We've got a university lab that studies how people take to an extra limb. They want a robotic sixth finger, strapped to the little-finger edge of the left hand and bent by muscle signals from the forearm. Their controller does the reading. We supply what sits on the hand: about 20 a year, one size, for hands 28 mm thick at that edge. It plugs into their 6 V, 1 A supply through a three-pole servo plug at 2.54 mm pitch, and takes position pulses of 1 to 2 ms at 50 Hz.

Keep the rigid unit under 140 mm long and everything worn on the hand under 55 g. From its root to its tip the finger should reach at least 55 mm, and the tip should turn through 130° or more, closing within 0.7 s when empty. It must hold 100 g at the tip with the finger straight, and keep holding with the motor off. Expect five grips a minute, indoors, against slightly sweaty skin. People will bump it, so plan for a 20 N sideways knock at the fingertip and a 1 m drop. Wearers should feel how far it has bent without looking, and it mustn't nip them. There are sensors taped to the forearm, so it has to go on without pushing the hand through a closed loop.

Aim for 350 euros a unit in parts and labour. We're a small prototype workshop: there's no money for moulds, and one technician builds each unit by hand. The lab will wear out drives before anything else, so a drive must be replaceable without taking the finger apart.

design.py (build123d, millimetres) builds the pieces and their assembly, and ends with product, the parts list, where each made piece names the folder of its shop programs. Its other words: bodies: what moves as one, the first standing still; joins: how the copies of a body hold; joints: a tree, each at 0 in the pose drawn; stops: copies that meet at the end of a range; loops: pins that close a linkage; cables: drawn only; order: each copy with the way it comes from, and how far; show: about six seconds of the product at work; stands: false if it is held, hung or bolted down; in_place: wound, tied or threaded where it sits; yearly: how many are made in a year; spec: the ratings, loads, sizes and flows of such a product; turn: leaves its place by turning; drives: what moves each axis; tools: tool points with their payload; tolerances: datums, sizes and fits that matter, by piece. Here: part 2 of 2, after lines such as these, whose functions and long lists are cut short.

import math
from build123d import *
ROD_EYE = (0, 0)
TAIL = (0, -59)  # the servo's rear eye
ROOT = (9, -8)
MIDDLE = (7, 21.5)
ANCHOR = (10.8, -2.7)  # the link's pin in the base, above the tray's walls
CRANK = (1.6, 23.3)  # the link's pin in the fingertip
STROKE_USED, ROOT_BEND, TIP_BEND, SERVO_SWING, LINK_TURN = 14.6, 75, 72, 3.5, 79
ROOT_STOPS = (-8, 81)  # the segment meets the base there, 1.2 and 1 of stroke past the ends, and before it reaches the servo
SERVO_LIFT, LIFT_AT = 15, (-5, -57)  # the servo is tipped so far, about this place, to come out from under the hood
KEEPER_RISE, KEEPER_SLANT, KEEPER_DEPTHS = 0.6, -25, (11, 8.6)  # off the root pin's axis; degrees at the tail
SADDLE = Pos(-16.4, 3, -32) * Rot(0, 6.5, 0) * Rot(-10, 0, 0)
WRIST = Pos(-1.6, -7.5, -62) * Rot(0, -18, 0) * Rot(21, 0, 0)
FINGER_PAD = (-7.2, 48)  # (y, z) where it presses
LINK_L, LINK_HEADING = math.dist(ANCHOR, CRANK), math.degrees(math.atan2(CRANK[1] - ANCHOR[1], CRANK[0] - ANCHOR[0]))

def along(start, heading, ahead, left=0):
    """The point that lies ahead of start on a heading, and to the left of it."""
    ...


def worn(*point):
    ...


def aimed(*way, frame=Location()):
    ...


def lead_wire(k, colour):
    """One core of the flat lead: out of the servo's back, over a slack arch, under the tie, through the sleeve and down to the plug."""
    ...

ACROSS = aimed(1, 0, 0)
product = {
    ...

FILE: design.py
    "joints": [
        {"name": "servo swing", "type": "hinge", "on": "base", "moves": "servo", "at": worn(0, *TAIL), "axis": ACROSS, "range": [-0.5, SERVO_SWING + 0.5]},
        {"name": "stroke", "type": "slide", "on": "servo", "moves": "rod", "at": worn(0, *ROD_EYE), "axis": aimed(0, 0, -1), "range": [0, STROKE_USED]},
        {"name": "root", "type": "hinge", "on": "base", "moves": "first segment", "at": worn(0, *ROOT), "axis": ACROSS, "range": [0, ROOT_BEND]},
        {"name": "middle", "type": "hinge", "on": "first segment", "moves": "fingertip", "at": worn(0, *MIDDLE), "axis": ACROSS, "range": [0, TIP_BEND]},
        {"name": "link", "type": "hinge", "on": "base", "moves": "link", "at": worn(0, *ANCHOR), "axis": ACROSS, "range": [0, LINK_TURN]},
    ],
    "stops": [{"joint": "root", "at": angle, "between": ["First segment-1", "Base-1"]} for angle in ROOT_STOPS],
    "loops": [
        {"between": ["rod", "first segment"], "at": worn(0, *ROD_EYE), "axis": ACROSS},
        {"between": ["link", "fingertip"], "at": worn(0, *CRANK), "axis": ACROSS},
    ],
    "drives": [{"joint": "stroke", "by": ["Servo case-1", "Servo rod-1"], "rated": 15, "peak": 18, "speed": 28}],
    "tools": [{"on": "Fingertip outer half-1", "at": worn(1, *FINGER_PAD), "payload_kg": 0.1}],
    # Supply: one rail, 6 V and 1 A, from the isolated supply of the controller, which stands apart with the four forearm
    # muscle sensors. Its latching stop switch, a current monitor with its switch, and a resettable fuse lie in the red core
    # Servo motor (0.55 A stalled, 20 % duty): bridge on the servo's own board, fed by red (+6 V) and black (ground), 28 AWG.
    # Servo potentiometer: read by the same board, against the pulses at 50 Hz on white. There is no brake.
    # Stall: the monitor opens the rail after 1 s over 0.25 A (3.3 J, 0.2 K in the servo) until the finger is sent the other way,
    # and after 12 s of running in any minute. The lead screw keeps the grip meanwhile. Behind it, the fuse holds 0.2 A and trips at 0.4.
    # Travel: the servo has 20 of stroke, and the stops leave it 16.8. Each unit is run slowly to both stops, where the current rises,
    # and the controller stores pulse limits that lie 1.2 and 1 inside them.
    "cables": [lead_wire(k, colour) for k, colour in zip((-1, 0, 1), ("white", "red", "black"))],
    "order": [
        {"put": ["Base-1"]},
        {"put": ["Coupling link-1"], "from": aimed(0, 0, 1), "travel": 15},
        {"put": ["Anchor pin-1"], "from": ACROSS, "travel": 20},  # as long as the knuckle is wide: flat jaws press it flush
        {"put": ["First segment-1"], "path": [aimed(0, *along((0, 0), LINK_HEADING, 12)), aimed(0, 0, 35)]},
        # The touch pin is wetted with alcohol and fed in with tweezers. It lengthens in its hole, and is then trimmed to its drawn length.
        {"put": ["Root pin-1", "Touch pin-1"], "from": aimed(-1, 0, 0), "travel": 35},
        {"put": ["Keeper screw-1"], "from": aimed(0, 1, 0), "travel": 15},
        {"group": "fingertip", "steps": [
            {"put": ["Fingertip outer half-1"]},
            {"put": ["Tip dowel-1", "Tip dowel-2"], "from": aimed(-1, 0, 0), "travel": 10},
            {"put": ["Fingertip inner half-1"], "from": aimed(-1, 0, 0), "travel": 10}]},
        # Once glued, the fingertip has both pivot bores reamed in line.
        {"put": ["@fingertip"], "from": aimed(0, 0, 1), "travel": 20},
        {"put": ["Middle pin-1", "Crank pin-1"], "from": ACROSS, "travel": 20},
        # The servo goes in after the finger, so it can be changed alone: two screws, the tail pin and the tie free it.
        {"group": "servo", "steps": [{"put": ["Servo case-1", "Servo rod-1"]}]},
        {"put": ["@servo"], "turn": {"at": worn(0, *LIFT_AT), "axis": ACROSS, "angle": SERVO_LIFT},
         "path": [aimed(0, *along((0, 0), 90 + SERVO_LIFT, 14)), aimed(0, -30, 0)]},
        {"put": ["Tail pin-1"], "from": aimed(-1, 0, 0), "travel": 30},
        {"put": ["Keeper screw-2"], "from": aimed(0, *along((0, 0), KEEPER_SLANT, 1)), "travel": 15},
        {"put": ["Root nub-1"], "from": aimed(-1, 0, 0), "travel": 20},
        {"put": ["Rod screw-1"], "from": ACROSS, "travel": 15},
        {"put": ["Lead tie-1"], "in_place": "tied"},
        {"put": ["Lead sleeve-1"], "in_place": "threaded"},  # and shrunk on
        {"put": ["Lead plug-1"], "from": [0, 0, 1], "travel": 10},
        {"put": ["Label-1"], "from": ACROSS, "travel": 10},
        {"put": ["Skin pad-1"], "from": aimed(-1, 0, 0, frame=SADDLE), "travel": 15},
        # Band and strap are made fast to their palm bars; their patches are sewn on the free tails, which the wearer feeds through the back eyes.
        {"put": ["Palm band-1"], "in_place": "threaded"},
        {"put": ["Hook patch-1"], "from": aimed(0, 0, 1, frame=SADDLE), "travel": 25},
        {"put": ["Loop patch-1"], "from": aimed(0, 0, 1, frame=SADDLE), "travel": 25},
        {"put": ["Wrist strap-1"], "in_place": "threaded"},
        {"put": ["Strap patch-1"], "from": aimed(0, 0, -1, frame=WRIST), "travel": 20},
    ],
    "show": [
        {"move": {"stroke": STROKE_USED}, "seconds": 1.2}, {"move": {"stroke": 0}, "seconds": 1.2},
        {"move": {"stroke": 8}, "seconds": 0.6}, {"move": {"stroke": 3}, "seconds": 0.5},
        {"move": {"stroke": STROKE_USED}, "seconds": 1}, {"move": {"stroke": 0}, "seconds": 1.5},
    ],
    "tolerances": {"together": [["Fingertip outer half", "Fingertip inner half"]]},
    "stands": False,  # the wearer's hand holds it
    "spec": {
        "grams": 43,
        "volts": 6, "watts": 3.3, "use": "held, worn on the hand", "drop_mm": 1000,
        "work": [{"drive": "stroke", "by": "motor", "out": "root", "travel": 70, "newtons": 110, "rated": 18}],
        "loads": [{"on": "Fingertip outer half-1", "newtons": 2, "way": aimed(0, 1, 0), "at": worn(1, *FINGER_PAD)},  # the stalled servo presses with 1.8
                  {"on": "Fingertip outer half-1", "newtons": 20, "way": aimed(-1, 0, 0), "at": worn(5.5, -3, FINGER_PAD[1])}],  # a knock from the side
    },
}
